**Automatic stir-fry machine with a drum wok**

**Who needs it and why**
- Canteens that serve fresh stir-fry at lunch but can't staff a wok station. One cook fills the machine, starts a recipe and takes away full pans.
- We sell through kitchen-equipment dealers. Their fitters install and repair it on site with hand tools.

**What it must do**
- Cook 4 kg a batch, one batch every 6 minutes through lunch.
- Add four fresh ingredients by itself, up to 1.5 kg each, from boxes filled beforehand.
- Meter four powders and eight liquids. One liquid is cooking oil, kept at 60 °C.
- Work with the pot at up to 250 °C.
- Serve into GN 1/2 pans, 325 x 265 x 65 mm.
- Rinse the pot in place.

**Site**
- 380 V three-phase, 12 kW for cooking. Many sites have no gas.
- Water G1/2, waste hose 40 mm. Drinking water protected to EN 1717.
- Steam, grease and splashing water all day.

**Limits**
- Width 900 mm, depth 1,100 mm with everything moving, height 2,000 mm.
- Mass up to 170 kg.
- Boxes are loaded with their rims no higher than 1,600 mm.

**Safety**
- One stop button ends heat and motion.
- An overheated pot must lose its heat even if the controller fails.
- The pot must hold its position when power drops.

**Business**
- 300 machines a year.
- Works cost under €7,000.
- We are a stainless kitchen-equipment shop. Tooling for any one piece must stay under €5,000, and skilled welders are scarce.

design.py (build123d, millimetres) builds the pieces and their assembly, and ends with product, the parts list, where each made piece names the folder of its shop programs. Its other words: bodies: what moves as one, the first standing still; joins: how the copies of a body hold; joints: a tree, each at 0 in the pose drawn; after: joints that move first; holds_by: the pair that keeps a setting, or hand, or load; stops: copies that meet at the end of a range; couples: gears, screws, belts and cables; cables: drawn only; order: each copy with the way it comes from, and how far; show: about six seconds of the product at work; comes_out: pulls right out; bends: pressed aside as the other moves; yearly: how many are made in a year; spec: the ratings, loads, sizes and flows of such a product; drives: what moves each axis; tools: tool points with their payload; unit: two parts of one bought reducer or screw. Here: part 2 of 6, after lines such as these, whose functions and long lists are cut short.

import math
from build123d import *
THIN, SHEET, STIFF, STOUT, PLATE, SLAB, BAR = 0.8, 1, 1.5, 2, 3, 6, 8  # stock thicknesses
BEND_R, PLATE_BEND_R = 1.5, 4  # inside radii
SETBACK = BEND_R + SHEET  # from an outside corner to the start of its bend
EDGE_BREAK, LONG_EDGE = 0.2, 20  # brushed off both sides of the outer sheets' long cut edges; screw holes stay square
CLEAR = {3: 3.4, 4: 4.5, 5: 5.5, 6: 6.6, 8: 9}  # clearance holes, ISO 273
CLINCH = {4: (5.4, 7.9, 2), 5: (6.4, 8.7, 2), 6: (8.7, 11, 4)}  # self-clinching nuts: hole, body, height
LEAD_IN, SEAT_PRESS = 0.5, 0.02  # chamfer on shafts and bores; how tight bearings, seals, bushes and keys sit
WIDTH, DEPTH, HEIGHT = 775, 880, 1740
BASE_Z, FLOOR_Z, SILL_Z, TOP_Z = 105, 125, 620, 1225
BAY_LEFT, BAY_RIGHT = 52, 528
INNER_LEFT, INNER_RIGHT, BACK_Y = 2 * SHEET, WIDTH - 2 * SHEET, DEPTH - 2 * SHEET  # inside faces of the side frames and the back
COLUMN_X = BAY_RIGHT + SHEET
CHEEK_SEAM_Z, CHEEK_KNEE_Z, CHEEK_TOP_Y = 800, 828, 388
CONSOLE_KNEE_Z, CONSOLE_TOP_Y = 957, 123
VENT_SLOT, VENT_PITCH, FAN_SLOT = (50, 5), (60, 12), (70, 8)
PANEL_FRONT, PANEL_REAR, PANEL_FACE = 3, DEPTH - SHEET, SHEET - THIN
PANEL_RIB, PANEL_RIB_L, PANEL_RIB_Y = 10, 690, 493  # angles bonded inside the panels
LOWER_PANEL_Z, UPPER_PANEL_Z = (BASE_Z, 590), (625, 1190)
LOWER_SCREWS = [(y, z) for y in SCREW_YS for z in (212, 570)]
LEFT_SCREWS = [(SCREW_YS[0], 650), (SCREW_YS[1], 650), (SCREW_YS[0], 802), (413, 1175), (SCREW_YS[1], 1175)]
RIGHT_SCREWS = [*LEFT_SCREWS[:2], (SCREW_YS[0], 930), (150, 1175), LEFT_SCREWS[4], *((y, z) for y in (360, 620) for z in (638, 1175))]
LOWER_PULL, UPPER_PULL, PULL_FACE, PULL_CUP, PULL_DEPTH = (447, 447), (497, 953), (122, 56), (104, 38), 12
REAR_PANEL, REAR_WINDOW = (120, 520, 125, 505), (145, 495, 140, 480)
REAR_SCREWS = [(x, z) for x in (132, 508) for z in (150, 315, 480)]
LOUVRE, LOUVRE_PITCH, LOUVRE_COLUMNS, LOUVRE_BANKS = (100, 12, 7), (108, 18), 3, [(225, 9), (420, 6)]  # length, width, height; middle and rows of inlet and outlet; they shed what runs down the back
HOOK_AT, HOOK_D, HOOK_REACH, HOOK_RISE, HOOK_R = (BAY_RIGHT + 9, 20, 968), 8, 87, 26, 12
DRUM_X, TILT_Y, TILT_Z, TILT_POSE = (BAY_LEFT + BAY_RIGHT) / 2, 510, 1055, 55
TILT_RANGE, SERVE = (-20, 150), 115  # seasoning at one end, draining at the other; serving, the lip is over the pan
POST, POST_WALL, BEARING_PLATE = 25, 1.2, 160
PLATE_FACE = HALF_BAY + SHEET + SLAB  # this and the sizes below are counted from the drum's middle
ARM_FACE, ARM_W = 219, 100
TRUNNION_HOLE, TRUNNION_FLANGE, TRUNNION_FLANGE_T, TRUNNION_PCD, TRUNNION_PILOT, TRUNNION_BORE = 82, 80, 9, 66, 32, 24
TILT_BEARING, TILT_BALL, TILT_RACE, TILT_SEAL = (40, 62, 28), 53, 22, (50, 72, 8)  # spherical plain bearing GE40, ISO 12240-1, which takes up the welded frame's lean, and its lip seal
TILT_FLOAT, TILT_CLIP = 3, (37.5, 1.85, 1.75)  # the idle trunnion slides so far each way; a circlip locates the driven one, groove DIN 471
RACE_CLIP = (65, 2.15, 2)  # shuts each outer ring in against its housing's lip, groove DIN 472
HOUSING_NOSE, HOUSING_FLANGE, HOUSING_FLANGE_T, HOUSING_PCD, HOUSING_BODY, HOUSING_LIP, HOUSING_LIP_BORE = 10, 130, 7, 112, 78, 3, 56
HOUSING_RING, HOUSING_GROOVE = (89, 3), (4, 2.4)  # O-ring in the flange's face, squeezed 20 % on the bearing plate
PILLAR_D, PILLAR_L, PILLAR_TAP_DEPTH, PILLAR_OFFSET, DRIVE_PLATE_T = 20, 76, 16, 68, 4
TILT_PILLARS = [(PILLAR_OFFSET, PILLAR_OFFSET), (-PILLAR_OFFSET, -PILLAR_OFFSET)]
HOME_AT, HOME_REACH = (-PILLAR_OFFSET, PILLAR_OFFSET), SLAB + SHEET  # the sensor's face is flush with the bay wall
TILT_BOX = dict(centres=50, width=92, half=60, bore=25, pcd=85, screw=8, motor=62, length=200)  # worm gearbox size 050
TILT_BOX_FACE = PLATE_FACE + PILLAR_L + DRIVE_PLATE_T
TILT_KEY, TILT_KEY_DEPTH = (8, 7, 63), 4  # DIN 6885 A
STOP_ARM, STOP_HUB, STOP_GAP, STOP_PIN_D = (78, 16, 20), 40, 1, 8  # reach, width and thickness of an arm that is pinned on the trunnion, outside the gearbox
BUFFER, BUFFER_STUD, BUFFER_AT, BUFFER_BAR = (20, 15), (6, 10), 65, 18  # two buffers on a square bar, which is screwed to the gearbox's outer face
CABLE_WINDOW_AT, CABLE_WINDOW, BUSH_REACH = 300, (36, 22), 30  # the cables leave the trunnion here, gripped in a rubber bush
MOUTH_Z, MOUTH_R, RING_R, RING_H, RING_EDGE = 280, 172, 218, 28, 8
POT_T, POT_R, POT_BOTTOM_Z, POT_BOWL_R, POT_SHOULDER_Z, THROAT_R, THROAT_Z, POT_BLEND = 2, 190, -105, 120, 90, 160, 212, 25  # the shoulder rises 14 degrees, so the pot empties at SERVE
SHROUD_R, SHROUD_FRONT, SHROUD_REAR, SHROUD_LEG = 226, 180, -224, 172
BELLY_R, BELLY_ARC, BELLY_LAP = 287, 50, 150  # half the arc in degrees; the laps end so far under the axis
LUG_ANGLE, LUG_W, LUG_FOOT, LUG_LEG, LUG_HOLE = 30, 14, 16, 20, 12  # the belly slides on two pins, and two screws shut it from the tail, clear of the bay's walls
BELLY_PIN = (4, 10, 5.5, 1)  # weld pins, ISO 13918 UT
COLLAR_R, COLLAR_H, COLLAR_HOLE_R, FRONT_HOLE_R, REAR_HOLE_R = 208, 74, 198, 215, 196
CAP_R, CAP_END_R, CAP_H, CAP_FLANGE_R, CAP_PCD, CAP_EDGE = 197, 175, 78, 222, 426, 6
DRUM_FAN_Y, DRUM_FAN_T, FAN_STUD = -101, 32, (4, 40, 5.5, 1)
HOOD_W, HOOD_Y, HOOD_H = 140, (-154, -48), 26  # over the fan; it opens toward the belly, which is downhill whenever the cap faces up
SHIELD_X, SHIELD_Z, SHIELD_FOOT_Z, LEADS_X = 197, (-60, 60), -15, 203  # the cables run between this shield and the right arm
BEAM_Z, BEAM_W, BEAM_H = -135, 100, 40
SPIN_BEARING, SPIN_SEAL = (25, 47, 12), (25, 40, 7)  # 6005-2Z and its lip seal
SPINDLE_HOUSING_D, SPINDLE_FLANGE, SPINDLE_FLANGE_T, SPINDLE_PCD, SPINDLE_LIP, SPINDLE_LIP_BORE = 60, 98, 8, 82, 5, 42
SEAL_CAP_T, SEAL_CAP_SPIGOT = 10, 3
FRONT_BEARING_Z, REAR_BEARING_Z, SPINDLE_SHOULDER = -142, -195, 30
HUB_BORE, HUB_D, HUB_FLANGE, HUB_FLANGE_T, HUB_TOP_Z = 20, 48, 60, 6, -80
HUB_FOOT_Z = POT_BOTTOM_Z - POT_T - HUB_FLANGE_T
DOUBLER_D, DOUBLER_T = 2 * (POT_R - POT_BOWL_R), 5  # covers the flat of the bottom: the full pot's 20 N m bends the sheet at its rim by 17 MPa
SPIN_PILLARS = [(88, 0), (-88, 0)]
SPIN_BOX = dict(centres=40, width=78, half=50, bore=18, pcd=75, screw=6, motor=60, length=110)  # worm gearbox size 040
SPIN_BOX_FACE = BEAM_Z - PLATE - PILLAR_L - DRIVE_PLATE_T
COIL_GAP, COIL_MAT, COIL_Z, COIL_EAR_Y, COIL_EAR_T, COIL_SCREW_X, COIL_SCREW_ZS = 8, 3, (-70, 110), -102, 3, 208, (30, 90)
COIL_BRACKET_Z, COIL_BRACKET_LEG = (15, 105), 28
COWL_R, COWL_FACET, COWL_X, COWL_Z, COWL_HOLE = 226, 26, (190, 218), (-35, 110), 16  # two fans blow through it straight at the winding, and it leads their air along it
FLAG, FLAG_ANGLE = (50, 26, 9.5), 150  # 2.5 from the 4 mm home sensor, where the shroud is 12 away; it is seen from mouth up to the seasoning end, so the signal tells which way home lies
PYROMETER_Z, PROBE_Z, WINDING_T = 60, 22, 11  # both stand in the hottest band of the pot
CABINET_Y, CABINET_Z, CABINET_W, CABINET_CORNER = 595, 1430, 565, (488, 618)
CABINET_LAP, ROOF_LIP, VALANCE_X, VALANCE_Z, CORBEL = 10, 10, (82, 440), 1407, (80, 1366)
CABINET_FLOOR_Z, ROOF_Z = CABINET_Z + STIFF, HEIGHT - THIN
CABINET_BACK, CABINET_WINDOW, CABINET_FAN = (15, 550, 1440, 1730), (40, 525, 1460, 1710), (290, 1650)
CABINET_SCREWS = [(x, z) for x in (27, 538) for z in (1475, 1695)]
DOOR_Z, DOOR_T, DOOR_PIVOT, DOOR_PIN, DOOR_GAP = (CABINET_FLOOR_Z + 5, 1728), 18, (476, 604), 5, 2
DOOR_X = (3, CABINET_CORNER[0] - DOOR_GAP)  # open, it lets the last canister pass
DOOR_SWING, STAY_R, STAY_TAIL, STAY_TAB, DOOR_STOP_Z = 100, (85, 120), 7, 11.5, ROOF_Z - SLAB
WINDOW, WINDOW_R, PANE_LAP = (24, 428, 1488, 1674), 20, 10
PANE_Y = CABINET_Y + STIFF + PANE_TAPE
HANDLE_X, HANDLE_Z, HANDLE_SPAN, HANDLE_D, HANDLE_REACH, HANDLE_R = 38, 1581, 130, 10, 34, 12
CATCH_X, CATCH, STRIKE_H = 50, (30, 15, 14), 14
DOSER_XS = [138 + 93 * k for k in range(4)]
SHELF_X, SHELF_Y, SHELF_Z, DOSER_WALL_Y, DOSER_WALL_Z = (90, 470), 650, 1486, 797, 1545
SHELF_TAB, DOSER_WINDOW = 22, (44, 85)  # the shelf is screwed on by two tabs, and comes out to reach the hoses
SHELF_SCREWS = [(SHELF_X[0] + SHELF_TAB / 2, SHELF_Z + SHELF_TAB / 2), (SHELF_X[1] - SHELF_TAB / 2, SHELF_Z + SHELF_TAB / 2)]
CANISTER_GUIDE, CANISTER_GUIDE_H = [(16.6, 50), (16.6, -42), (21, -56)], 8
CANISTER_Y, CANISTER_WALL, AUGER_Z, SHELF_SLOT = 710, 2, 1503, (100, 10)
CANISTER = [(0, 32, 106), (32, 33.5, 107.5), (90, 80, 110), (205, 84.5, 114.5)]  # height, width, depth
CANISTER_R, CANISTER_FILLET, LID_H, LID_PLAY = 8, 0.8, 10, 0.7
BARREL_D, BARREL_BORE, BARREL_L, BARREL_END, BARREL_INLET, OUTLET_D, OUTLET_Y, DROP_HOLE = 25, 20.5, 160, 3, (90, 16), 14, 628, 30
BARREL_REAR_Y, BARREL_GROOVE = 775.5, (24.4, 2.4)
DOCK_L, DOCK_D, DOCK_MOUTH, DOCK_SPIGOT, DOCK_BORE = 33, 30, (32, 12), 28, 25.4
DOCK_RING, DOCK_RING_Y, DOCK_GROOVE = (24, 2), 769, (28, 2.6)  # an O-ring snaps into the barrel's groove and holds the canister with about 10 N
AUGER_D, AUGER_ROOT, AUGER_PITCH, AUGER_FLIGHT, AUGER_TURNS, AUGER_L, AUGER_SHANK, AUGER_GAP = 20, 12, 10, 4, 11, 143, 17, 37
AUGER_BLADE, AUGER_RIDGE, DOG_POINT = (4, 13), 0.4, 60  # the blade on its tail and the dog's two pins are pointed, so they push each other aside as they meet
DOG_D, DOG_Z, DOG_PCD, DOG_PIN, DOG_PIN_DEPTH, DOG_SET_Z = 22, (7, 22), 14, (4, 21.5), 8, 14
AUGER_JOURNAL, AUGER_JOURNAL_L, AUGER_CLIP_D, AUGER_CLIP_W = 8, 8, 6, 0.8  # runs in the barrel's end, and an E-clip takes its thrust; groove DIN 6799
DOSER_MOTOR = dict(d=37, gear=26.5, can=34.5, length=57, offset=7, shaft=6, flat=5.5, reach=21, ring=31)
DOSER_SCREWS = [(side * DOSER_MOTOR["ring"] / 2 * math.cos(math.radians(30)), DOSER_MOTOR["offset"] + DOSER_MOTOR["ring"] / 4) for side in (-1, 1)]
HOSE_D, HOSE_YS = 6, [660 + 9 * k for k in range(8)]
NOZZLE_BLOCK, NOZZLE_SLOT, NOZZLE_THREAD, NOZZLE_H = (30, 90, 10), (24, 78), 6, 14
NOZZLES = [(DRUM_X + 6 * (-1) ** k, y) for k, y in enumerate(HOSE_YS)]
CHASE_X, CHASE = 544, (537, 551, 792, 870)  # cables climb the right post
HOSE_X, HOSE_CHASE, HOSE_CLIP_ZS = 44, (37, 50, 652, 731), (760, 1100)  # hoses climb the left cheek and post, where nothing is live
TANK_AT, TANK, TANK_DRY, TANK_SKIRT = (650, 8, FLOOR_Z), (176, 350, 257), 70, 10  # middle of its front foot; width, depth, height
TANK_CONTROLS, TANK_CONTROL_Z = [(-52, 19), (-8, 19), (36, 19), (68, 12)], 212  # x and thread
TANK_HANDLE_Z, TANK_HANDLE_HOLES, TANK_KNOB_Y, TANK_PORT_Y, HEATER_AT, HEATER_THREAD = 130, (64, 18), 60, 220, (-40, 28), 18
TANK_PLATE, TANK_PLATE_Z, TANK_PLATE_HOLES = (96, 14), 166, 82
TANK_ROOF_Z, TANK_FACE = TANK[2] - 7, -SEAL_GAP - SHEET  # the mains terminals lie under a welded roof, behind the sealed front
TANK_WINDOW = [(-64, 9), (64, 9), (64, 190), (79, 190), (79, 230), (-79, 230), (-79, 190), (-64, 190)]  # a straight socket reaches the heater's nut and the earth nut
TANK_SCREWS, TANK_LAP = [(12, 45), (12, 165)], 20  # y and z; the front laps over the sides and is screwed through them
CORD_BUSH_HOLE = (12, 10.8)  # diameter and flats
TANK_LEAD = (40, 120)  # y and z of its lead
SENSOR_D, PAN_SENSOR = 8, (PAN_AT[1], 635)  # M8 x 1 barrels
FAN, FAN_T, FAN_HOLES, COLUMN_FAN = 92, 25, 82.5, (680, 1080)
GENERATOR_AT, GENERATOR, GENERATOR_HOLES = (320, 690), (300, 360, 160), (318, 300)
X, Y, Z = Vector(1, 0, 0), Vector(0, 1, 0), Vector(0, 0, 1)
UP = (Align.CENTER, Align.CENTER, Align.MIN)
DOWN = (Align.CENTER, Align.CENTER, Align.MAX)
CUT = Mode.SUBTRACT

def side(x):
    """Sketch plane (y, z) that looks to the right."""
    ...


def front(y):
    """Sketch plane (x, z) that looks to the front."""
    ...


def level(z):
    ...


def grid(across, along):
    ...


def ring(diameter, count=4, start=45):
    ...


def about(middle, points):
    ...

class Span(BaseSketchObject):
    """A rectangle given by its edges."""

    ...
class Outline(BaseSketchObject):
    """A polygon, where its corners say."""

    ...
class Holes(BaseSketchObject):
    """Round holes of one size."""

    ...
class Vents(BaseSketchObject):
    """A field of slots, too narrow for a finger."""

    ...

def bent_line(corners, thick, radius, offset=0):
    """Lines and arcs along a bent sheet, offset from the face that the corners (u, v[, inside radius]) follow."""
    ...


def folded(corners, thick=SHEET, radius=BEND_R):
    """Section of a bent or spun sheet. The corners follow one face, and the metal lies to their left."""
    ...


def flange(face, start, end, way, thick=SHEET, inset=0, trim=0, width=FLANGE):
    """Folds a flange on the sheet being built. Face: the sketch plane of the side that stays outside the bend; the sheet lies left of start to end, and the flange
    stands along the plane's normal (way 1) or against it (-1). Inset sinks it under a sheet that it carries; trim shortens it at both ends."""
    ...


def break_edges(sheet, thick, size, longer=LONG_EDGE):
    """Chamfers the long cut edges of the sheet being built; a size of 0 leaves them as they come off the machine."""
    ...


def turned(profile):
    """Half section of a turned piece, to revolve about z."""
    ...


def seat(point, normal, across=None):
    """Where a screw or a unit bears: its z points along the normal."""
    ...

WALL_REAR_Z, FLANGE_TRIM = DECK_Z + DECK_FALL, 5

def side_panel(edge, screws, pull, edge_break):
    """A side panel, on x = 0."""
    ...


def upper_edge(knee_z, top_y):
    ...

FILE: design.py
def make_lower_panel(edge_break=EDGE_BREAK):
    low, high = LOWER_PANEL_Z
    return side_panel([(PANEL_FRONT, low), (PANEL_FRONT, high), (PANEL_REAR, high), (PANEL_REAR, low)], LOWER_SCREWS, LOWER_PULL, edge_break)


def make_left_panel(edge_break=EDGE_BREAK):
    return side_panel(upper_edge(CHEEK_KNEE_Z, CHEEK_TOP_Y), LEFT_SCREWS, UPPER_PULL, edge_break)


def make_right_panel(edge_break=EDGE_BREAK):
    return side_panel(upper_edge(CONSOLE_KNEE_Z, CONSOLE_TOP_Y), RIGHT_SCREWS, UPPER_PULL, edge_break)


def make_panel_rib():
    with BuildPart() as rib:
        extrude(front(PANEL_RIB_L / 2) * folded([(0, PANEL_RIB), (0, 0), (PANEL_RIB, 0)], THIN), PANEL_RIB_L)
    return rib.part


LOUVRES = [(GENERATOR_AT[0] + LOUVRE_PITCH[0] * (i - (LOUVRE_COLUMNS - 1) / 2), z + LOUVRE_PITCH[1] * (k - (rows - 1) / 2)) for z, rows in LOUVRE_BANKS for k in range(rows) for i in range(LOUVRE_COLUMNS)]


def louvre(drop, edge_break=0):
    """A louvre's hood on the face z = 0, open toward -y; sunk by the sheet's thickness, it is the room under it."""
    length, width, height = LOUVRE
    with BuildPart() as hood:
        with BuildSketch(side(-length / 2)):
            Outline([(-width / 2, -drop), (width / 2, -drop), (-width / 2, height - drop)])
        extrude(amount=length)
        with BuildSketch(front(width / 2)):
            Outline([(-length / 2, -drop), (length / 2, -drop), (length / 2 - height, height - drop), (height - length / 2, height - drop)])
        extrude(amount=width, mode=Mode.INTERSECT)
        if edge_break:
            chamfer(hood.faces().sort_by(Axis.Y)[0].edges().sort_by(Axis.Z)[1:], edge_break)
    return hood.part


def make_rear_panel(edge_break=EDGE_BREAK):  # the generator breathes through it
    with BuildPart() as panel:
        with BuildSketch(front(DEPTH - PANEL_FACE)):
            Span(*REAR_PANEL)
            Holes(CLEAR[4], REAR_SCREWS)
        extrude(amount=THIN)
        break_edges(panel, THIN, edge_break)
        with Locations(*[seat((x, DEPTH - PANEL_FACE, z), Y, -X) for x, z in LOUVRES]):
            add(louvre(0, edge_break))
            add(louvre(THIN), mode=CUT)
    return panel.part


def bent_rod(corners, diameter, radius):
    """A rod that is bent in the xy plane."""
    path = Wire(bent_line(corners, 0, radius))
    with BuildPart() as rod:
        with BuildSketch(Plane(path @ 0, z_dir=path % 0)):
            Circle(diameter / 2)
        sweep(path=path)
    return rod.part


HOOK_PATH = [(0, 0), (-HOOK_REACH, 0), (-HOOK_REACH, HOOK_RISE)]


def make_gun_hook():
    return bent_rod(HOOK_PATH, HOOK_D, HOOK_R)


# ================================================================ powder cabinet
CABINET_PLAN = [(SHEET, CABINET_Y + BEND_R + STIFF), (CABINET_CORNER[0], CABINET_Y + BEND_R + STIFF), (CABINET_W - THIN, CABINET_CORNER[1] + SETBACK), (CABINET_W - THIN, BACK_Y), (SHEET, BACK_Y)]
CATCH_Y = CABINET_Y + DOOR_T + STOUT
CATCH_SCREWS = [(CATCH_X + way * (CATCH[0] / 2 + 6), CATCH_Y + CATCH[1] / 2) for way in (-1, 1)]
NOZZLE_Y = sum(HOSE_YS) / len(HOSE_YS)


def make_cabinet_left(edge_break=EDGE_BREAK):
    face = CABINET_Y + PANEL_FACE
    with BuildPart() as sheet:
        with BuildSketch(side(PANEL_FACE)):
            Span(CABINET_Y + SETBACK, PANEL_REAR, TOP_Z - CABINET_LAP, ROOF_Z)
        extrude(amount=THIN)
        extrude(level(TOP_Z) * folded([(PANEL_FACE, CABINET_Y + CABINET_LAP), (PANEL_FACE, face), (BAY_LEFT, face)], THIN), CABINET_Z - TOP_Z)
        with BuildSketch(front(face + THIN)):
            Span(BAY_LEFT, CORBEL[0], CORBEL[1], CABINET_Z)
        extrude(amount=THIN)
        break_edges(sheet, THIN, edge_break, longer=CORBEL[0])
    return sheet.part


def make_cabinet_right(edge_break=EDGE_BREAK):
    with BuildPart() as sheet:
        plan = [(CABINET_CORNER[0], CABINET_Y), (CABINET_W, CABINET_CORNER[1]), (CABINET_W, PANEL_REAR)]
        extrude(level(CABINET_Z) * folded(plan, THIN), ROOF_Z - CABINET_Z)
        break_edges(sheet, THIN, edge_break)
    return sheet.part


def make_cabinet_post(edge_break=EDGE_BREAK):
    with BuildPart() as sheet:
        extrude(level(TOP_Z) * folded([(COLUMN_X, CABINET_CORNER[1]), (CABINET_W, CABINET_CORNER[1]), (CABINET_W, BACK_Y)]), CABINET_Z - TOP_Z)
        break_edges(sheet, SHEET, edge_break)
    return sheet.part


def make_cabinet_floor():
    with BuildPart() as floor:
        with BuildSketch(level(CABINET_Z)):
            Outline(CABINET_PLAN)
            Holes(DROP_HOLE, [(x, OUTLET_Y) for x in DOSER_XS])
            Holes(CLINCH[4][0], CATCH_SCREWS)
            Holes(CLINCH[5][0], [DOOR_PIVOT])
            Span(*CHASE, 5, CUT)
            Span(*HOSE_CHASE, 5, CUT)
            with Locations((DRUM_X, NOZZLE_Y)):
                RectangleRounded(*NOZZLE_SLOT, 3, mode=CUT)
        extrude(amount=STIFF)
        extrude(side(VALANCE_X[0]) * folded([(CABINET_Y + CABINET_LAP, CABINET_FLOOR_Z), (CABINET_Y, CABINET_FLOOR_Z), (CABINET_Y, VALANCE_Z)], STIFF), VALANCE_X[1] - VALANCE_X[0])
    return floor.part


def make_roof(edge_break=EDGE_BREAK):
    edge = CABINET_Y - SETBACK
    with BuildPart() as roof:
        with BuildSketch(level(ROOF_Z)):
            Outline([(0, CABINET_Y), (CABINET_CORNER[0], CABINET_Y), (CABINET_W, CABINET_CORNER[1]), (CABINET_W, PANEL_REAR), (0, PANEL_REAR)])
        extrude(amount=THIN)
        extrude(side(0) * folded([(CABINET_Y + CABINET_LAP, HEIGHT), (edge, HEIGHT), (edge, HEIGHT - ROOF_LIP)], THIN), CABINET_CORNER[0])
        break_edges(roof, THIN, edge_break)
    return roof.part


def make_cabinet_back(edge_break=EDGE_BREAK):
    with BuildPart() as panel:
        with BuildSketch(front(DEPTH - PANEL_FACE)):
            Span(*CABINET_BACK, 5)
            Holes(CLEAR[4], CABINET_SCREWS)
            Holes(CLEAR[5], about(CABINET_FAN, grid(FAN_HOLES, FAN_HOLES)))
            Vents(CABINET_FAN, 1, 7, FAN_SLOT)
        extrude(amount=THIN)
        break_edges(panel, THIN, edge_break)
    return panel.part


def make_door(edge_break=EDGE_BREAK):
    (left, right), (low, high), back, corner = DOOR_X, DOOR_Z, CABINET_Y + DOOR_T, BEND_R + STIFF
    with BuildPart() as door:
        extrude(side(left + corner) * folded([(back, high), (CABINET_Y, high), (CABINET_Y, low), (back, low)], STIFF), right - left - 2 * corner)
        extrude(level(low + corner) * folded([(left, back), (left, CABINET_Y), (right, CABINET_Y), (right, back)], STIFF), high - low - 2 * corner)
        with BuildSketch(front(CABINET_Y)):
            Span(*WINDOW, WINDOW_R)
        extrude(amount=-STIFF, mode=CUT)
        with BuildSketch(level(low)):
            Holes(DOOR_PIN + 0.5, [DOOR_PIVOT], Mode.ADD)
        extrude(amount=high - low, mode=CUT)
        break_edges(door, STIFF, edge_break)
    return door.part


def make_door_stay():
    """An arc about the door's pivot, under its top flange; the tab at its tail meets the stop under the roof."""
    inside, outside = STAY_R
    with BuildPart() as stay:
        with BuildSketch(Plane.XZ):
            Span(inside, outside, -STOUT, 0)
        revolve(revolution_arc=DOOR_SWING + 1.5)
        extrude(side(inside) * folded([(-STAY_TAIL - STOUT, STAY_TAB), (-STAY_TAIL - STOUT, -STOUT), (0, -STOUT)], STOUT, STOUT), outside - inside)
    return stay.part


def make_door_stop():  # it carries the door's pin too, so the stay's pull doesn't pass through the roof
    with BuildPart() as stop:
        with BuildSketch(level(DOOR_STOP_Z)):
            Span(DOOR_PIVOT[0] - STAY_R[1] - 3, DOOR_PIVOT[0] + STAY_TAIL, CABINET_Y + 1, DOOR_PIVOT[1] + STAY_TAIL, 1)
        extrude(amount=SLAB)
    return stop.part


def make_pane():
    left, right, low, high = WINDOW
    with BuildPart() as pane:
        with BuildSketch(front(PANE_Y + PLATE)):
            Span(left - PANE_LAP, right + PANE_LAP, low - PANE_LAP, high + PANE_LAP, WINDOW_R)
            Holes(CLEAR[4], [(HANDLE_X, HANDLE_Z + way * HANDLE_SPAN / 2) for way in (-1, 1)])
        extrude(amount=PLATE)
    return pane.part


HANDLE_PATH = [(-HANDLE_SPAN / 2, 0), (-HANDLE_SPAN / 2, HANDLE_REACH), (HANDLE_SPAN / 2, HANDLE_REACH), (HANDLE_SPAN / 2, 0)]
HANDLE_TAP = 8


def make_door_handle():
    with BuildPart() as handle:
        add(bent_rod(HANDLE_PATH, HANDLE_D, HANDLE_R))
        with BuildSketch(front(0)):
            Holes(4, [HANDLE_PATH[0], HANDLE_PATH[-1]], Mode.ADD)  # M4
        extrude(amount=-HANDLE_TAP, mode=CUT)
    return handle.part


def make_strike():  # magnetic steel for the catch
    with BuildPart() as strike:
        with BuildSketch():
            RectangleRounded(CATCH[0], STRIKE_H, 2)
        extrude(amount=STOUT)
    return strike.part


DOOR_PIN_DROP = DOOR_STOP_Z - DOOR_Z[1]
DOOR_PIN_PROFILE = [(0, 0), (10, 0), (10, DOOR_PIN_DROP - 0.5), (DOOR_PIN, DOOR_PIN_DROP - 0.5), (DOOR_PIN, DOOR_PIN_DROP + 2.5, LEAD_IN), (0, DOOR_PIN_DROP + 2.5)]


def make_door_pin():
    with BuildPart() as pin:
        revolve(turned(DOOR_PIN_PROFILE))
    return pin.part


def make_doser_shelf():
    rear = DOSER_WALL_Y - SHEET
    with BuildPart() as shelf:
        extrude(side(SHELF_X[0]) * folded([(rear, SHELF_Z + SHELF_TAB), (rear, SHELF_Z), (SHELF_Y, SHELF_Z), (SHELF_Y, CABINET_FLOOR_Z)]), SHELF_X[1] - SHELF_X[0])
        with BuildSketch(level(SHELF_Z - SHEET)):  # spilt powder falls through
            with Locations(*[(x, CANISTER_Y) for x in DOSER_XS]):
                SlotOverall(*SHELF_SLOT, rotation=90)
            Span(SHELF_X[0] + SHELF_TAB, SHELF_X[1] - SHELF_TAB, rear - 2 * SETBACK, DOSER_WALL_Y)
        extrude(amount=SHELF_TAB + SHEET, mode=CUT)
        with BuildSketch(front(DOSER_WALL_Y)):
            Holes(CLEAR[4], SHELF_SCREWS, Mode.ADD)
        extrude(amount=SHEET, mode=CUT)
    return shelf.part


def make_canister_guide():  # one each side of a canister's foot
    with BuildPart() as guide:
        extrude(level(-CANISTER_GUIDE_H / 2) * folded(CANISTER_GUIDE, THIN), CANISTER_GUIDE_H)
    return guide.part


def make_doser_wall():  # carries docks and motors
    with BuildPart() as wall:
        with BuildSketch(front(DOSER_WALL_Y + STOUT)):
            Span(*SHELF_X, CABINET_FLOOR_Z, DOSER_WALL_Z)
            Holes(DOCK_SPIGOT + 0.3, [(x, AUGER_Z) for x in DOSER_XS])
            Holes(CLINCH[4][0], SHELF_SCREWS)
            with Locations(*[((a + b) / 2, SHELF_Z) for a, b in zip(DOSER_XS, DOSER_XS[1:])]):
                RectangleRounded(*DOSER_WINDOW, 5, mode=CUT)
            Holes(CLEAR[3], [hole for x in DOSER_XS for hole in about((x, AUGER_Z), DOSER_SCREWS)])
        extrude(amount=STOUT)
    return wall.part


DOCK_FOOT, DOCK_NECK_Z, DOCK_RING_Z = 0.2 - STOUT, DOCK_L - DOCK_MOUTH[1], DOSER_WALL_Y - DOCK_RING_Y
DOCK_PROFILE = [(DOCK_BORE, DOCK_FOOT), (DOCK_SPIGOT, DOCK_FOOT, 0.3), (DOCK_SPIGOT, 0), (DOCK_D, 0), (DOCK_D, DOCK_NECK_Z), (DOCK_MOUTH[0], DOCK_NECK_Z + 1), (DOCK_MOUTH[0], DOCK_L, LEAD_IN), (DOCK_BORE, DOCK_L, 1.5)]


def make_dock():  # centres a barrel on its motor, and its mouth is the canister's stop
    with BuildPart() as dock:
        revolve(turned(DOCK_PROFILE))
        with Locations((0, 0, DOCK_RING_Z)):
            Cylinder(DOCK_GROOVE[0] / 2, DOCK_GROOVE[1], mode=CUT)
    return dock.part


NOZZLE_HOLES = [(x - DRUM_X, y - NOZZLE_Y) for x, y in NOZZLES]


def make_nozzle_block():
    with BuildPart() as block:
        Box(*NOZZLE_BLOCK, align=DOWN)
        with Locations(*NOZZLE_HOLES):
            Hole(NOZZLE_THREAD / 2)  # M6
    return block.part


def hopper(wall=0):
    """The canister's outside, or with a wall the room in it."""
    with BuildPart() as body:
        for height, width, depth in CANISTER:
            with BuildSketch(level(height or wall)):
                RectangleRounded(width - 2 * wall, depth - 2 * wall, CANISTER_R - wall if height > CANISTER[1][0] else 3.5 - wall)
        loft(ruled=True)
        fillet(body.edges().group_by(Axis.Z)[0], CANISTER_FILLET + CANISTER_WALL - wall)
    return body.part


def make_canister():
    with BuildPart() as canister:
        add(hopper())
        add(hopper(CANISTER_WALL), mode=CUT)
        with BuildSketch(front(0)):
            Holes(BARREL_D, [(0, AUGER_Z - SHELF_Z)], Mode.ADD)
        extrude(amount=CANISTER[-1][2], both=True, mode=CUT)
    return canister.part


def lid_cup(wall=0):
    """The lid's outside, or with a wall the room in it; it lies on the canister's rim at z = 0."""
    _, width, depth = CANISTER[-1]
    grow = LID_PLAY + CANISTER_WALL - wall
    with BuildPart() as body:
        for z, draft in ((CANISTER_WALL - wall, 0), (CANISTER_WALL - LID_H, 0.2)):
            with BuildSketch(level(z)):
                RectangleRounded(width + 2 * (grow + draft), depth + 2 * (grow + draft), CANISTER_R + grow + draft)
        loft(ruled=True)
        fillet(body.edges().group_by(Axis.Z)[-1], CANISTER_FILLET + CANISTER_WALL - wall)
    return body.part


def make_canister_lid():
    with BuildPart() as lid:
        add(lid_cup())
        add(lid_cup(CANISTER_WALL), mode=CUT)
    return lid.part


BARREL_PRESS, BARREL_KNURL, BARREL_EYE = 0.08, (114, 122), AUGER_JOURNAL + 0.2  # knurled where it sits in the canister's front wall
BARREL_GROOVE_Z = BARREL_REAR_Y - DOCK_RING_Y
BARREL_PROFILE = [(BARREL_BORE, 0, LEAD_IN), (BARREL_D + BARREL_PRESS, 0, 1), (BARREL_D + BARREL_PRESS, BARREL_L, 1), (BARREL_EYE, BARREL_L, LEAD_IN),
                  (BARREL_EYE, BARREL_L - BARREL_END), (BARREL_BORE, BARREL_L - BARREL_END)]


def make_barrel():
    """The doser's tube, from the dock at z = 0 to the spout: powder comes in at +y and drops out at -y."""
    with BuildPart() as barrel:
        revolve(turned(BARREL_PROFILE))
        with BuildSketch(level(BARREL_GROOVE_Z)):
            Circle(BARREL_D)
            Circle(BARREL_GROOVE[0] / 2, mode=CUT)
        extrude(amount=BARREL_GROOVE[1] / 2, both=True, mode=CUT)
        with BuildSketch(front(0)):
            with Locations((0, BARREL_REAR_Y - CANISTER_Y)):
                SlotOverall(*BARREL_INLET, rotation=90)
        extrude(amount=-BARREL_D, mode=CUT)
        with BuildSketch(front(0)):
            Holes(OUTLET_D, [(0, BARREL_REAR_Y - OUTLET_Y)], Mode.ADD)
        extrude(amount=BARREL_D, mode=CUT)
    return barrel.part


AUGER_NOSE_Z = AUGER_SHANK + AUGER_PITCH * AUGER_TURNS
AUGER_NECK = AUGER_ROOT - 0.5  # the flight runs out over a relief at each end
AUGER_GROOVE_Z = AUGER_SHANK + 2
AUGER_CONE = (AUGER_D - AUGER_NECK) / 2  # the flight begins and ends on a cone, so that it leaves no feather edge
AUGER_END, AUGER_CLIP_Z = AUGER_L + AUGER_JOURNAL_L, AUGER_L + BARREL_END + 0.7
AUGER_PROFILE = [(0, -AUGER_BLADE[1]), (AUGER_D, -AUGER_BLADE[1], LEAD_IN), (AUGER_D, AUGER_SHANK), (AUGER_NECK, AUGER_SHANK), (AUGER_NECK, AUGER_SHANK + AUGER_PITCH), (AUGER_D, AUGER_SHANK + AUGER_PITCH + AUGER_CONE),
                 (AUGER_D, AUGER_NOSE_Z - AUGER_CONE), (AUGER_NECK, AUGER_NOSE_Z), (AUGER_NECK, AUGER_L, LEAD_IN), (AUGER_JOURNAL, AUGER_L), (AUGER_JOURNAL, AUGER_END, LEAD_IN), (0, AUGER_END)]


def point_length(thick, tip):
    """How long a point or a ridge of the coupling is."""
    return (thick - tip) / 2 / math.tan(math.radians(DOG_POINT / 2))


def make_auger():
    with BuildPart() as groove:
        with BuildLine():
            Helix(AUGER_PITCH, AUGER_PITCH, AUGER_D / 2)
        with BuildSketch(Plane.XZ):
            Span(AUGER_ROOT / 2, AUGER_D / 2 + 1, 0, AUGER_PITCH - AUGER_FLIGHT)
        sweep(is_frenet=True)
    with BuildPart() as auger:
        revolve(turned(AUGER_PROFILE))
        for turn in range(AUGER_TURNS):
            with Locations((0, 0, AUGER_GROOVE_Z + turn * AUGER_PITCH)):
                add(groove.part, mode=CUT)
        with BuildSketch(level(AUGER_CLIP_Z)):
            Circle(AUGER_JOURNAL)
            Circle(AUGER_CLIP_D / 2, mode=CUT)
        extrude(amount=AUGER_CLIP_W, mode=CUT)
        thick, length = AUGER_BLADE
        with BuildSketch(side(0)):
            Outline([(AUGER_RIDGE / 2, -length), (AUGER_D, -length), (AUGER_D, 0), (thick / 2, 0), (thick / 2, point_length(thick, AUGER_RIDGE) - length)])
            mirror(about=Plane.YZ)
        extrude(amount=AUGER_D, both=True, mode=CUT)
    return auger.part


DOG_PROFILE = [(DOSER_MOTOR["shaft"], DOG_Z[0], LEAD_IN), (DOG_D, DOG_Z[0], LEAD_IN), (DOG_D, DOG_Z[1], LEAD_IN), (DOSER_MOTOR["shaft"], DOG_Z[1])]
DOG_PINS, DOG_SET = ring(DOG_PCD, 2, 90), 4
DOG_PIN_PROFILE = [(0, 0), (DOG_PIN[0], 0, 0.3), (DOG_PIN[0], DOG_PIN[1] - point_length(DOG_PIN[0], 0.6)), (0.6, DOG_PIN[1]), (0, DOG_PIN[1])]


def make_dog():  # on the doser motor's shaft
    with BuildPart() as dog:
        revolve(turned(DOG_PROFILE))
        with Locations(*[(*at, DOG_Z[1]) for at in DOG_PINS]):
            Hole((DOG_PIN[0] - SEAT_PRESS) / 2, DOG_PIN_DEPTH)
        with BuildSketch(side(0)):
            Holes(DOG_SET, [(0, DOG_SET_Z)], Mode.ADD)  # M4 set screw on the shaft's flat
        extrude(amount=DOG_D, mode=CUT)
    return dog.part


def make_dog_pin():
    with BuildPart() as pin:
        revolve(turned(DOG_PIN_PROFILE))
    return pin.part


# ================================================================ oil tank, about the middle of its front foot
TANK_W, TANK_L, TANK_H = TANK
TANK_EDGE, TANK_PLATE_SCREWS = TANK_W / 2 - SHEET + THIN + SHEET, ring(TANK_PLATE_HOLES, 2, 0)


def make_tank_shell():
    half, low, high = TANK_W / 2 - SHEET, TANK_LAP + FLANGE_TRIM, TANK_WINDOW[2][1]
    with BuildPart() as shell:
        extrude(side(-half) * folded([(0, TANK_H), (0, 0), (TANK_L, 0), (TANK_L, TANK_H)]), 2 * half)
        with BuildSketch(front(0)):
            Outline(TANK_WINDOW)
        extrude(amount=-SHEET, mode=CUT)
        for edge in (((half, low), (half, high)), ((-half, high), (-half, low))):
            flange(front(0), *edge, -1, trim=FLANGE_TRIM, width=TANK_LAP)
        with BuildSketch(side(0)):
            Holes(CLINCH[4][0], TANK_SCREWS, Mode.ADD)
        extrude(amount=half, both=True, mode=CUT)
    return shell.part

def make_tank_side():
    with BuildPart() as sheet:
        with BuildSketch(side(0)) as outline:
            Span(0, TANK_L, 0, TANK_H)
            fillet(outline.vertices().group_by(Axis.Y)[0], SETBACK)
            Holes(CLEAR[4], TANK_SCREWS)
        extrude(amount=THIN)
    return sheet.part


def make_tank_lead_side():
    with BuildPart() as sheet:
        add(make_tank_side())
        with BuildSketch(side(0)):
            with Locations(TANK_LEAD):
                Circle(CORD_BUSH_HOLE[0] / 2)
                Rectangle(*CORD_BUSH_HOLE, mode=Mode.INTERSECT)
        extrude(amount=SHEET, mode=CUT)
    return sheet.part


def make_tank_bulkhead():  # wall and roof of the controls' room, welded tight all round
    wet = TANK_DRY + SHEET
    with BuildPart() as wall:
        extrude(side(SHEET - TANK_W / 2) * folded([(wet, SHEET), (wet, TANK_ROOF_Z), (SHEET, TANK_ROOF_Z)]), TANK_W - 2 * SHEET)
        with BuildSketch(front(wet)):
            Holes(HEATER_THREAD + 0.2, [HEATER_AT], Mode.ADD)
        extrude(amount=SHEET, mode=CUT)
    return wall.part


def make_tank_front(edge_break=EDGE_BREAK):  # comes off with the controls and the handle
    with BuildPart() as cover:
        extrude(level(SHEET) * folded([(-TANK_EDGE, TANK_LAP), (-TANK_EDGE, TANK_FACE), (TANK_EDGE, TANK_FACE), (TANK_EDGE, TANK_LAP)]), TANK_H - SHEET)
        with BuildSketch(front(TANK_FACE)):
            for x, thread in TANK_CONTROLS:
                Holes(thread + 0.2, [(x, TANK_CONTROL_Z)], Mode.ADD)
            Holes(CLINCH[4][0], about((0, TANK_HANDLE_Z), grid(*TANK_HANDLE_HOLES)) + about((0, TANK_PLATE_Z), TANK_PLATE_SCREWS), Mode.ADD)
        extrude(amount=-SHEET, mode=CUT)
        with BuildSketch(side(0)):
            Holes(CLEAR[4], TANK_SCREWS, Mode.ADD)
        extrude(amount=TANK_EDGE, both=True, mode=CUT)
        break_edges(cover, SHEET, edge_break)
    return cover.part


def make_tank_plate():  # for its rating
    with BuildPart() as plate:
        with BuildSketch():
            RectangleRounded(*TANK_PLATE, 2)
            Holes(CLEAR[4], TANK_PLATE_SCREWS)
        extrude(amount=THIN)
    return plate.part


def make_tank_lid(edge_break=EDGE_BREAK):
    half, top = TANK_W / 2 + SETBACK + 0.5, TANK_H + SHEET
    with BuildPart() as lid:
        extrude(front(TANK_L) * folded([(half, top - TANK_SKIRT), (half, top), (-half, top), (-half, top - TANK_SKIRT)]), TANK_L)
        with BuildSketch(level(top)):
            Holes(CLEAR[4], [(0, TANK_KNOB_Y)], Mode.ADD)
            Holes(12.2, [(0, TANK_PORT_Y)], Mode.ADD)
        extrude(amount=-SHEET, mode=CUT)
        break_edges(lid, SHEET, edge_break)
    return lid.part


# ================================================================ A1, tilt bearings and drive; z runs outward along A1
def make_bearing_plate():
    with BuildPart() as plate:
        with BuildSketch():
            Rectangle(BEARING_PLATE, BEARING_PLATE)
            Holes(TRUNNION_HOLE, [(0, 0)])
            Holes(5, ring(HOUSING_PCD, 4, 0))  # M5
        extrude(amount=SLAB)
    return plate.part


def make_drive_bearing_plate():
    with BuildPart() as plate:
        add(make_bearing_plate())
        with BuildSketch():
            Holes(SENSOR_D, [HOME_AT], Mode.ADD)  # M8 x 1
        extrude(amount=SLAB, mode=CUT)
    return plate.part


PILLAR_PROFILE = [(0, 0), (PILLAR_D, 0, 1), (PILLAR_D, PILLAR_L, LEAD_IN), (8, PILLAR_L), (8, PILLAR_L - PILLAR_TAP_DEPTH), (0, PILLAR_L - PILLAR_TAP_DEPTH)]


def make_pillar():  # takes a gearbox's torque; M8
    with BuildPart() as pillar:
        revolve(turned(PILLAR_PROFILE))
    return pillar.part


TILT_RACE_END = TILT_FLOAT + (TILT_BEARING[2] + TILT_RACE) / 2
HOUSING_END, HOUSING_GROOVE_D = TILT_RACE_END + HOUSING_LIP, sum(HOUSING_RING)
HOUSING_SPIGOT = TRUNNION_HOLE - 0.4
RACE_CLIP_Z = TILT_RACE_END - TILT_RACE - RACE_CLIP[1]
TILT_BEARING_SEAT, TILT_SEAL_SEAT, TILT_JOURNAL = TILT_BEARING[1] - SEAT_PRESS, TILT_SEAL[1] - SEAT_PRESS, TILT_BEARING[0] - 0.03
TILT_HOUSING_PROFILE = [(TILT_SEAL_SEAT, -HOUSING_NOSE, LEAD_IN), (HOUSING_SPIGOT, -HOUSING_NOSE, 1), (HOUSING_SPIGOT, 0), (HOUSING_FLANGE, 0, LEAD_IN), (HOUSING_FLANGE, HOUSING_FLANGE_T, LEAD_IN),
                        (HOUSING_BODY, HOUSING_FLANGE_T), (HOUSING_BODY, HOUSING_END, 1), (HOUSING_LIP_BORE, HOUSING_END), (HOUSING_LIP_BORE, TILT_RACE_END), (TILT_BEARING_SEAT, TILT_RACE_END),
                        (TILT_BEARING_SEAT, TILT_SEAL[2] - HOUSING_NOSE, LEAD_IN), (TILT_SEAL_SEAT, TILT_SEAL[2] - HOUSING_NOSE)]


def make_tilt_housing():
    """Bearing and seal seats N7; its nose shows in the bay wall."""
    with BuildPart() as housing:
        revolve(turned(TILT_HOUSING_PROFILE))
        with Locations((0, 0, RACE_CLIP_Z)):
            Cylinder(RACE_CLIP[0] / 2, RACE_CLIP[1], align=UP, mode=CUT)
        with BuildSketch():
            Circle((HOUSING_GROOVE_D + HOUSING_GROOVE[0]) / 2)
            Circle((HOUSING_GROOVE_D - HOUSING_GROOVE[0]) / 2, mode=CUT)
        extrude(amount=HOUSING_GROOVE[1], mode=CUT)
        with Locations(*ring(HOUSING_PCD, 4, 0)):
            Hole(CLEAR[5] / 2)
    return housing.part


IDLE_SHOULDER = PLATE_FACE - ARM_FACE
DRIVE_SHOULDER = IDLE_SHOULDER + TILT_FLOAT
TILT_CLIP_Z = DRIVE_SHOULDER + TILT_BEARING[2]
TRUNNION_FOOT = [(TRUNNION_BORE, 1 - SLAB, 1), (TRUNNION_PILOT, 1 - SLAB, LEAD_IN), (TRUNNION_PILOT, 0), (TRUNNION_FLANGE, 0, LEAD_IN), (TRUNNION_FLANGE, TRUNNION_FLANGE_T, LEAD_IN),
                 (TILT_SEAL[0], TRUNNION_FLANGE_T)]
IDLE_END, DRIVE_JOURNAL_END = TILT_CLIP_Z + TILT_FLOAT, TILT_CLIP_Z + 5.7
IDLE_PROFILE = [*TRUNNION_FOOT, (TILT_SEAL[0], IDLE_SHOULDER, LEAD_IN), (TILT_JOURNAL, IDLE_SHOULDER), (TILT_JOURNAL, IDLE_END, 1), (TRUNNION_BORE, IDLE_END)]
DRIVE_STEP = TILT_BOX_FACE - ARM_FACE - 1
STOP_ARM_Z = TILT_BOX_FACE - ARM_FACE + TILT_BOX["width"] + STOP_GAP
STOP_PIN_Z, DRIVE_END = STOP_ARM_Z + STOP_ARM[2] / 2, STOP_ARM_Z + STOP_ARM[2] + 1
DRIVE_BORE_END = CABLE_WINDOW_AT - ARM_FACE + CABLE_WINDOW[0] / 2
DRIVE_RELIEF = TILT_BEARING[0] - 2  # the bearing slips over this part
DRIVE_PROFILE = [*TRUNNION_FOOT, (TILT_SEAL[0], DRIVE_SHOULDER, LEAD_IN), (TILT_JOURNAL, DRIVE_SHOULDER), (TILT_JOURNAL, DRIVE_JOURNAL_END, LEAD_IN), (DRIVE_RELIEF, DRIVE_JOURNAL_END),
                 (DRIVE_RELIEF, DRIVE_STEP, 1), (TILT_BOX["bore"] - 0.02, DRIVE_STEP), (TILT_BOX["bore"] - 0.02, DRIVE_END, 1), (0, DRIVE_END), (0, DRIVE_BORE_END), (TRUNNION_BORE, DRIVE_BORE_END)]
TILT_KEY_AT = DRIVE_STEP + TILT_BOX["width"] / 2 - 3


def make_idle_trunnion():
    with BuildPart() as trunnion:
        revolve(turned(IDLE_PROFILE))
        with Locations(*ring(TRUNNION_PCD)):
            Hole(CLEAR[6] / 2)
    return trunnion.part


def make_drive_trunnion():  # hollow for the drum's cables
    with BuildPart() as trunnion:
        revolve(turned(DRIVE_PROFILE))
        with BuildSketch(level(TILT_CLIP_Z)):
            Circle(TILT_BEARING[0])
            Circle(TILT_CLIP[0] / 2, mode=CUT)
        extrude(amount=TILT_CLIP[1], mode=CUT)
        with Locations(*ring(TRUNNION_PCD)):
            Hole(CLEAR[6] / 2)
        with BuildSketch(front(0)):
            with Locations((0, CABLE_WINDOW_AT - ARM_FACE)):
                SlotOverall(*CABLE_WINDOW, rotation=90)
        extrude(amount=DRIVE_RELIEF, mode=CUT)
        with BuildSketch(front(TILT_KEY_DEPTH - TILT_BOX["bore"] / 2)):  # keyseat DIN 6885
            with Locations((0, TILT_KEY_AT)):
                SlotOverall(TILT_KEY[2], TILT_KEY[0] - SEAT_PRESS, rotation=90)
        extrude(amount=TILT_KEY_DEPTH, mode=CUT)
        with BuildSketch(front(0)):
            Holes(STOP_PIN_D, [(0, STOP_PIN_Z)], Mode.ADD)
        extrude(amount=TILT_BOX["bore"], both=True, mode=CUT)
    return trunnion.part


TILT_MIDDLE = sum(TILT_RANGE) / 2  # here the stop arm stands upright
STOP_PIN_PLANE = Plane((0, 0, STOP_ARM[2] / 2), Z, X.rotate(Axis.Z, TILT_MIDDLE))
BUFFER_BAR_X, BUFFER_SCREW_Y = ring(TILT_BOX["pcd"])[0]
BUFFER_SCREWS, BUFFER_YS = [(0, -BUFFER_SCREW_Y), (0, BUFFER_SCREW_Y)], (-BUFFER_AT, BUFFER_AT)


def stop_arm_blank():
    reach, width, thick = STOP_ARM
    with BuildPart() as arm:
        with BuildSketch() as outline:
            Circle(STOP_HUB / 2)
            Span(0, reach, -width / 2, width / 2)
            fillet(outline.vertices().group_by(Axis.X)[-2], 10)
            fillet(outline.vertices().group_by(Axis.X)[-1], 3)
        extrude(amount=thick)
    return arm.part


def make_stop_arm():
    bore = TILT_BOX["bore"]
    with BuildPart() as arm:
        add(stop_arm_blank())
        Hole(bore / 2)
        Cone(bore / 2 + LEAD_IN, bore / 2, LEAD_IN, align=UP, mode=CUT)
        with BuildSketch(STOP_PIN_PLANE):
            Circle(STOP_PIN_D / 2)
        extrude(amount=STOP_HUB, both=True, mode=CUT)
    return arm.part


def make_buffer_bar():
    with BuildPart() as bar:
        Box(BUFFER_BAR, 2 * BUFFER_AT + BUFFER[0], BUFFER_BAR, align=UP)
        with Locations(*BUFFER_SCREWS):
            Hole(CLEAR[TILT_BOX["screw"]] / 2)
        with BuildSketch(side(0)):
            Holes(BUFFER_STUD[0], [(y, BUFFER_BAR / 2) for y in BUFFER_YS], Mode.ADD)  # M6
        extrude(amount=BUFFER_BAR, both=True, mode=CUT)
    return bar.part


def torque_plate(box, pillars, opening):
    """Ties a shaft-mounted gearbox to its two pillars."""
    with BuildPart() as plate:
        with BuildSketch():
            Circle(box["pcd"] / 2 + 12)
            Holes(PILLAR_D + 8, pillars, Mode.ADD)
            make_hull()
            Holes(opening, [(0, 0)])
            Holes(CLEAR[box["screw"]], ring(box["pcd"]))
            Holes(CLEAR[8], pillars)
        extrude(amount=DRIVE_PLATE_T)
    return plate.part


def make_tilt_torque_plate():
    return torque_plate(TILT_BOX, TILT_PILLARS, 50)


def make_spin_torque_plate():
    return torque_plate(SPIN_BOX, SPIN_PILLARS, 40)


# ================================================================ A2, drum: cradle and shroud, about the crossing of A1 and A2
ARM_INSIDE = ARM_FACE - SLAB


def make_cradle_arm():
    with BuildPart() as arm:
        with BuildSketch(side(0)):
            Span(-ARM_W / 2, ARM_W / 2, SHROUD_REAR, 0)
            Circle(ARM_W / 2)
            Holes(TRUNNION_PILOT + 0.2, [(0, 0)])
            Holes(6, ring(TRUNNION_PCD))  # M6
            with Locations((0, (BEAM_Z - ARM_W / 2) / 2)):
                SlotOverall(ARM_W * 0.6, ARM_W * 0.5, rotation=90, mode=CUT)
            Holes(ARM_W * 0.6, [(0, BEAM_Z - BEAM_H)])
        extrude(amount=SLAB)
    return arm.part


def make_cradle_beam():
    half = BEAM_W / 2
    with BuildPart() as beam:
        extrude(side(-ARM_INSIDE) * folded([(half, BEAM_Z - BEAM_H), (half, BEAM_Z), (-half, BEAM_Z), (-half, BEAM_Z - BEAM_H)], PLATE, PLATE_BEND_R), 2 * ARM_INSIDE)
        with BuildSketch(level(BEAM_Z)):
            Circle(SPINDLE_HOUSING_D / 2 + 0.15)
            Holes(CLINCH[6][0], ring(SPINDLE_PCD), Mode.ADD)
        extrude(amount=-PLATE, mode=CUT)
    return beam.part


def make_shroud():
    with BuildPart() as shroud:
        with BuildSketch(level(SHROUD_REAR)):
            Circle(SHROUD_R)
            Circle(SHROUD_R - THIN, mode=CUT)
            split(bisect_by=Plane.ZX)
            for way in (-1, 1):
                with Locations((way * (SHROUD_R - THIN / 2), -SHROUD_LEG / 2)):
                    Rectangle(THIN, SHROUD_LEG)
        extrude(amount=SHROUD_FRONT - SHROUD_REAR)
        with BuildSketch(side(0)):
            Circle(TRUNNION_HOLE / 2)
        extrude(amount=SHROUD_R + 1, both=True, mode=CUT)
    return shroud.part


LUG_R = BELLY_R - THIN - 0.1  # its flat foot touches the belly at both edges
LUGS = [Rot(0, 0, way * LUG_ANGLE) * seat((0, -LUG_R, z), Z * end, -Y) for z, end in ((SHROUD_FRONT - BELLY_PIN[3], 1), (SHROUD_REAR - 2 * STIFF, -1)) for way in (-1, 1)]
LUG_HOLES = ring(2 * (LUG_R - LUG_HOLE), 1, -90 - LUG_ANGLE) + ring(2 * (LUG_R - LUG_HOLE), 1, LUG_ANGLE - 90)


def make_belly_lug():  # in the belly, at both ends
    with BuildPart() as lug:
        extrude(front(LUG_W / 2) * folded([(0, -LUG_FOOT), (0, 0), (-LUG_LEG, 0)], STIFF), LUG_W)
        with Locations((-LUG_HOLE, 0)):
            Hole(CLEAR[4] / 2)
    return lug.part


def make_belly(edge_break=EDGE_BREAK):
    """The cover under the coil."""
    edge, arc = SHROUD_R + THIN, math.radians(BELLY_ARC)
    apex = -BELLY_R / math.cos(arc)
    knee = apex + edge * math.tan(arc)
    with BuildPart() as belly:
        section = [(-edge, -BELLY_LAP), (-edge, knee), (0, apex, BELLY_R - THIN), (edge, knee), (edge, -BELLY_LAP)]
        extrude(level(SHROUD_REAR - STIFF) * folded(section, THIN), SHROUD_FRONT + SHEET - SHROUD_REAR + STIFF)
        break_edges(belly, THIN, edge_break)
    return belly.part


def shroud_outline():
    with BuildSketch() as outline:
        Circle(BELLY_R - SHEET)
        Span(-SHROUD_R, SHROUD_R, -BELLY_R, 0, mode=Mode.INTERSECT)
        fillet(outline.vertices().group_by(Axis.Y)[0], 5)
        Circle(SHROUD_R)
    return outline.sketch


def make_shroud_front(edge_break=EDGE_BREAK):
    with BuildPart() as plate:
        with BuildSketch(level(SHROUD_FRONT)):
            add(shroud_outline())
            Circle(FRONT_HOLE_R, mode=CUT)
        extrude(amount=SHEET)
        break_edges(plate, SHEET, edge_break)
    return plate.part


def make_shroud_rear(edge_break=EDGE_BREAK):
    with BuildPart() as plate:
        with BuildSketch(level(SHROUD_REAR - STIFF)):
            add(shroud_outline())
            Circle(REAR_HOLE_R, mode=CUT)
            Holes(CLINCH[4][0], ring(CAP_PCD) + LUG_HOLES)
            with PolarLocations(LUG_R, 2, -90 - LUG_ANGLE, 4 * LUG_ANGLE):  # for the lugs
                Rectangle(2 * (STIFF + BEND_R) + 1, LUG_W + 2, mode=CUT)
        extrude(amount=STIFF)
        break_edges(plate, STIFF, edge_break)
    return plate.part


def spun(inside, thick):
    """A spun shell; the corners (radius, z[, bend radius]) follow its inside from the clamped face to the rim."""
    with BuildPart() as shell:
        revolve(Plane.XZ * folded(inside[::-1], thick))
    return shell.part


COLLAR_INSIDE = [(COLLAR_HOLE_R, 0), (COLLAR_R, 0, 4), (SHROUD_R - THIN, COLLAR_H)]
CAP_INSIDE = [(0, 0), (CAP_END_R, 0, CAP_EDGE), (CAP_R, CAP_H, 4), (CAP_FLANGE_R, CAP_H)]
RING_INSIDE = [(MOUTH_R, 0), (RING_R - STIFF, 0, RING_EDGE), (RING_R - STIFF, RING_H - STIFF)]
POT_INSIDE = [(HUB_D / 2 + 0.1, POT_BOTTOM_Z), (POT_R, POT_BOTTOM_Z, POT_BOWL_R), (POT_R, POT_SHOULDER_Z, POT_BLEND), (THROAT_R, THROAT_Z, POT_BLEND), (MOUTH_R, MOUTH_Z - STIFF)]
CAP_VENT_D = 12
CAP_VENTS = about((0, DRUM_FAN_Y), [*ring(46, 10, 0), *ring(74, 17, 0)])  # 30 cm2 over the fan's blades: 20 l/s, which reach the belly at about 62 C and leave at the mouth ring, 58 K warmer with all 1.4 kW


def make_shroud_collar():
    with BuildPart() as collar:
        add(spun(COLLAR_INSIDE, THIN))
    return collar.part


def make_drive_cap():
    with BuildPart() as cap:
        add(spun(CAP_INSIDE, THIN))
        with BuildSketch(level(-THIN)):
            Holes(CLEAR[4], ring(CAP_PCD), Mode.ADD)
            Holes(CAP_VENT_D, CAP_VENTS, Mode.ADD)
        extrude(amount=CAP_H + 2 * THIN, mode=CUT)
    return cap.part


def make_fan_hood():  # its corners are welded shut
    (mouth, back), half, corner = HOOD_Y, HOOD_W / 2, BEND_R + THIN
    with BuildPart() as hood:
        extrude(front(back - corner) * folded([(half, 0), (half, HOOD_H), (-half, HOOD_H), (-half, 0)], THIN), back - corner - mouth)
        extrude(side(corner - half) * folded([(back, 0), (back, HOOD_H), (mouth, HOOD_H)], THIN), HOOD_W - 2 * corner)
    return hood.part


def make_cable_shield():  # keeps the cables from the hot pot
    half = ARM_W / 2 - STOUT
    with BuildPart() as shield:
        extrude(level(SHIELD_Z[0]) * folded([(ARM_INSIDE, half), (SHIELD_X, half), (SHIELD_X, -half), (ARM_INSIDE, -half)], THIN), SHIELD_Z[1] - SHIELD_Z[0])
        with BuildSketch(level(SHIELD_FOOT_Z)):
            with Locations((SHIELD_X, half), (SHIELD_X, -half)):
                Rectangle(ARM_W / 2, 2 * SETBACK + STOUT)
        extrude(amount=SHIELD_Z[1] - SHIELD_FOOT_Z, mode=CUT)
    return shield.part


def make_mouth_ring():
    with BuildPart() as mouth:
        add(spun(RING_INSIDE, STIFF))
        rim, lip = mouth.faces().sort_by(Axis.Z)[-1], mouth.faces().sort_by(Axis.Z)[0].inner_wires()[0]
        chamfer(rim.edges() + lip.edges(), EDGE_BREAK)
    return mouth.part


def make_pot():
    with BuildPart() as pot:
        add(spun(POT_INSIDE, POT_T))
    return pot.part


def make_pot_doubler():  # welded tight to the pot at its rim and to the hub at its bore
    with BuildPart() as doubler:
        with BuildSketch():
            Circle(DOUBLER_D / 2)
            Circle(HUB_D / 2 + 0.15, mode=CUT)
        extrude(amount=DOUBLER_T)
    return doubler.part


def make_coil_bracket():  # the right one as drawn
    wall, shelf = SHROUD_R - THIN, COIL_EAR_Y
    with BuildPart() as bracket:
        extrude(level(COIL_BRACKET_Z[0]) * folded([(wall - COIL_BRACKET_LEG, shelf), (wall, shelf), (wall, shelf + COIL_BRACKET_LEG)], STIFF), COIL_BRACKET_Z[1] - COIL_BRACKET_Z[0])
        with BuildSketch(front(shelf)):
            Holes(CLINCH[4][0], [(COIL_SCREW_X, z) for z in COIL_SCREW_ZS], Mode.ADD)
        extrude(amount=-STIFF, mode=CUT)
    return bracket.part


COWL_FANS = [Rot(0, 0, way * COWL_FACET) * seat((0, -COWL_R - SHEET, sum(COWL_Z) / 2), -Y, X) for way in (-1, 1)]


def make_coil_cowl():  # its feet lie under the coil's screws; 300 W in the winding settle at about 135 C
    (leg, toe), foot, step = COWL_X, COIL_EAR_Y - COIL_EAR_T, math.radians(COWL_FACET)
    reach = COWL_R / math.cos(step / 2)
    half = [(toe, foot), (leg, foot), (leg, (leg * math.sin(2 * step) - COWL_R) / math.cos(2 * step)), *((reach * math.sin(k * step), -reach * math.cos(k * step)) for k in (1.5, 0.5))]
    with BuildPart() as cowl:
        extrude(level(COWL_Z[0]) * folded(half + [(-x, y) for x, y in half[::-1]]), COWL_Z[1] - COWL_Z[0])
        for fan in COWL_FANS:
            with BuildSketch(Plane(fan)):
                Circle(FAN / 2 - 3)
                Holes(CLEAR[5], grid(FAN_HOLES, FAN_HOLES), Mode.ADD)
            extrude(amount=-SHEET, mode=CUT)
        with BuildSketch(front(foot)):
            Holes(CLEAR[4], [(way * COIL_SCREW_X, z) for way in (-1, 1) for z in COIL_SCREW_ZS], Mode.ADD)
            Holes(COWL_HOLE, [(0, PYROMETER_Z), (0, PROBE_Z)], Mode.ADD)
        extrude(amount=COWL_R, mode=CUT)
    return cowl.part


def make_home_flag():  # a bridge on the shroud
    length, width, height = FLAG
    with BuildPart() as flag:
        extrude(side(-length / 2) * folded([(width / 2, 0), (width / 2, height), (-width / 2, height), (-width / 2, 0)], STIFF), length)
    return flag.part


# ---------------------------------------------------------------- spindle
SPINDLE_FLANGE_Z = BEAM_Z + SPINDLE_FLANGE_T
SPINDLE_HOUSING_END = REAR_BEARING_Z - SPINDLE_LIP
SPIN_BEARING_SEAT, SPIN_SEAL_SEAT, SPIN_JOURNAL = SPIN_BEARING[1] - SEAT_PRESS, SPIN_SEAL[1] - SEAT_PRESS, SPIN_BEARING[0] + SEAT_PRESS / 2
SPINDLE_HOUSING_PROFILE = [(SPINDLE_LIP_BORE, SPINDLE_HOUSING_END), (SPINDLE_HOUSING_D, SPINDLE_HOUSING_END, 1), (SPINDLE_HOUSING_D, BEAM_Z), (SPINDLE_FLANGE, BEAM_Z, LEAD_IN),
                           (SPINDLE_FLANGE, SPINDLE_FLANGE_Z, LEAD_IN), (SPIN_BEARING_SEAT, SPINDLE_FLANGE_Z, 1), (SPIN_BEARING_SEAT, REAR_BEARING_Z), (SPINDLE_LIP_BORE, REAR_BEARING_Z)]
SEAL_CAP_Z = SPINDLE_FLANGE_Z + SEAL_CAP_T
SEAL_CAP_FOOT = SPINDLE_FLANGE_Z - SEAL_CAP_SPIGOT
SEAL_CAP_BORE = SPIN_SEAL[1] - 3
SEAL_CAP_PROFILE = [(SEAL_CAP_BORE, SEAL_CAP_FOOT), (SPIN_BEARING_SEAT - 0.05, SEAL_CAP_FOOT, LEAD_IN), (SPIN_BEARING_SEAT - 0.05, SPINDLE_FLANGE_Z), (SPINDLE_FLANGE, SPINDLE_FLANGE_Z, LEAD_IN),
                    (SPINDLE_FLANGE, SEAL_CAP_Z, LEAD_IN), (SPIN_SEAL_SEAT, SEAL_CAP_Z, LEAD_IN), (SPIN_SEAL_SEAT, SEAL_CAP_Z - SPIN_SEAL[2]), (SEAL_CAP_BORE, SEAL_CAP_Z - SPIN_SEAL[2])]
SPINDLE_TAIL_Z = SPIN_BOX_FACE - SPIN_BOX["width"] + 6
SPINDLE_NECK_Z = HUB_FOOT_Z  # the hub bears on this shoulder, steel on steel
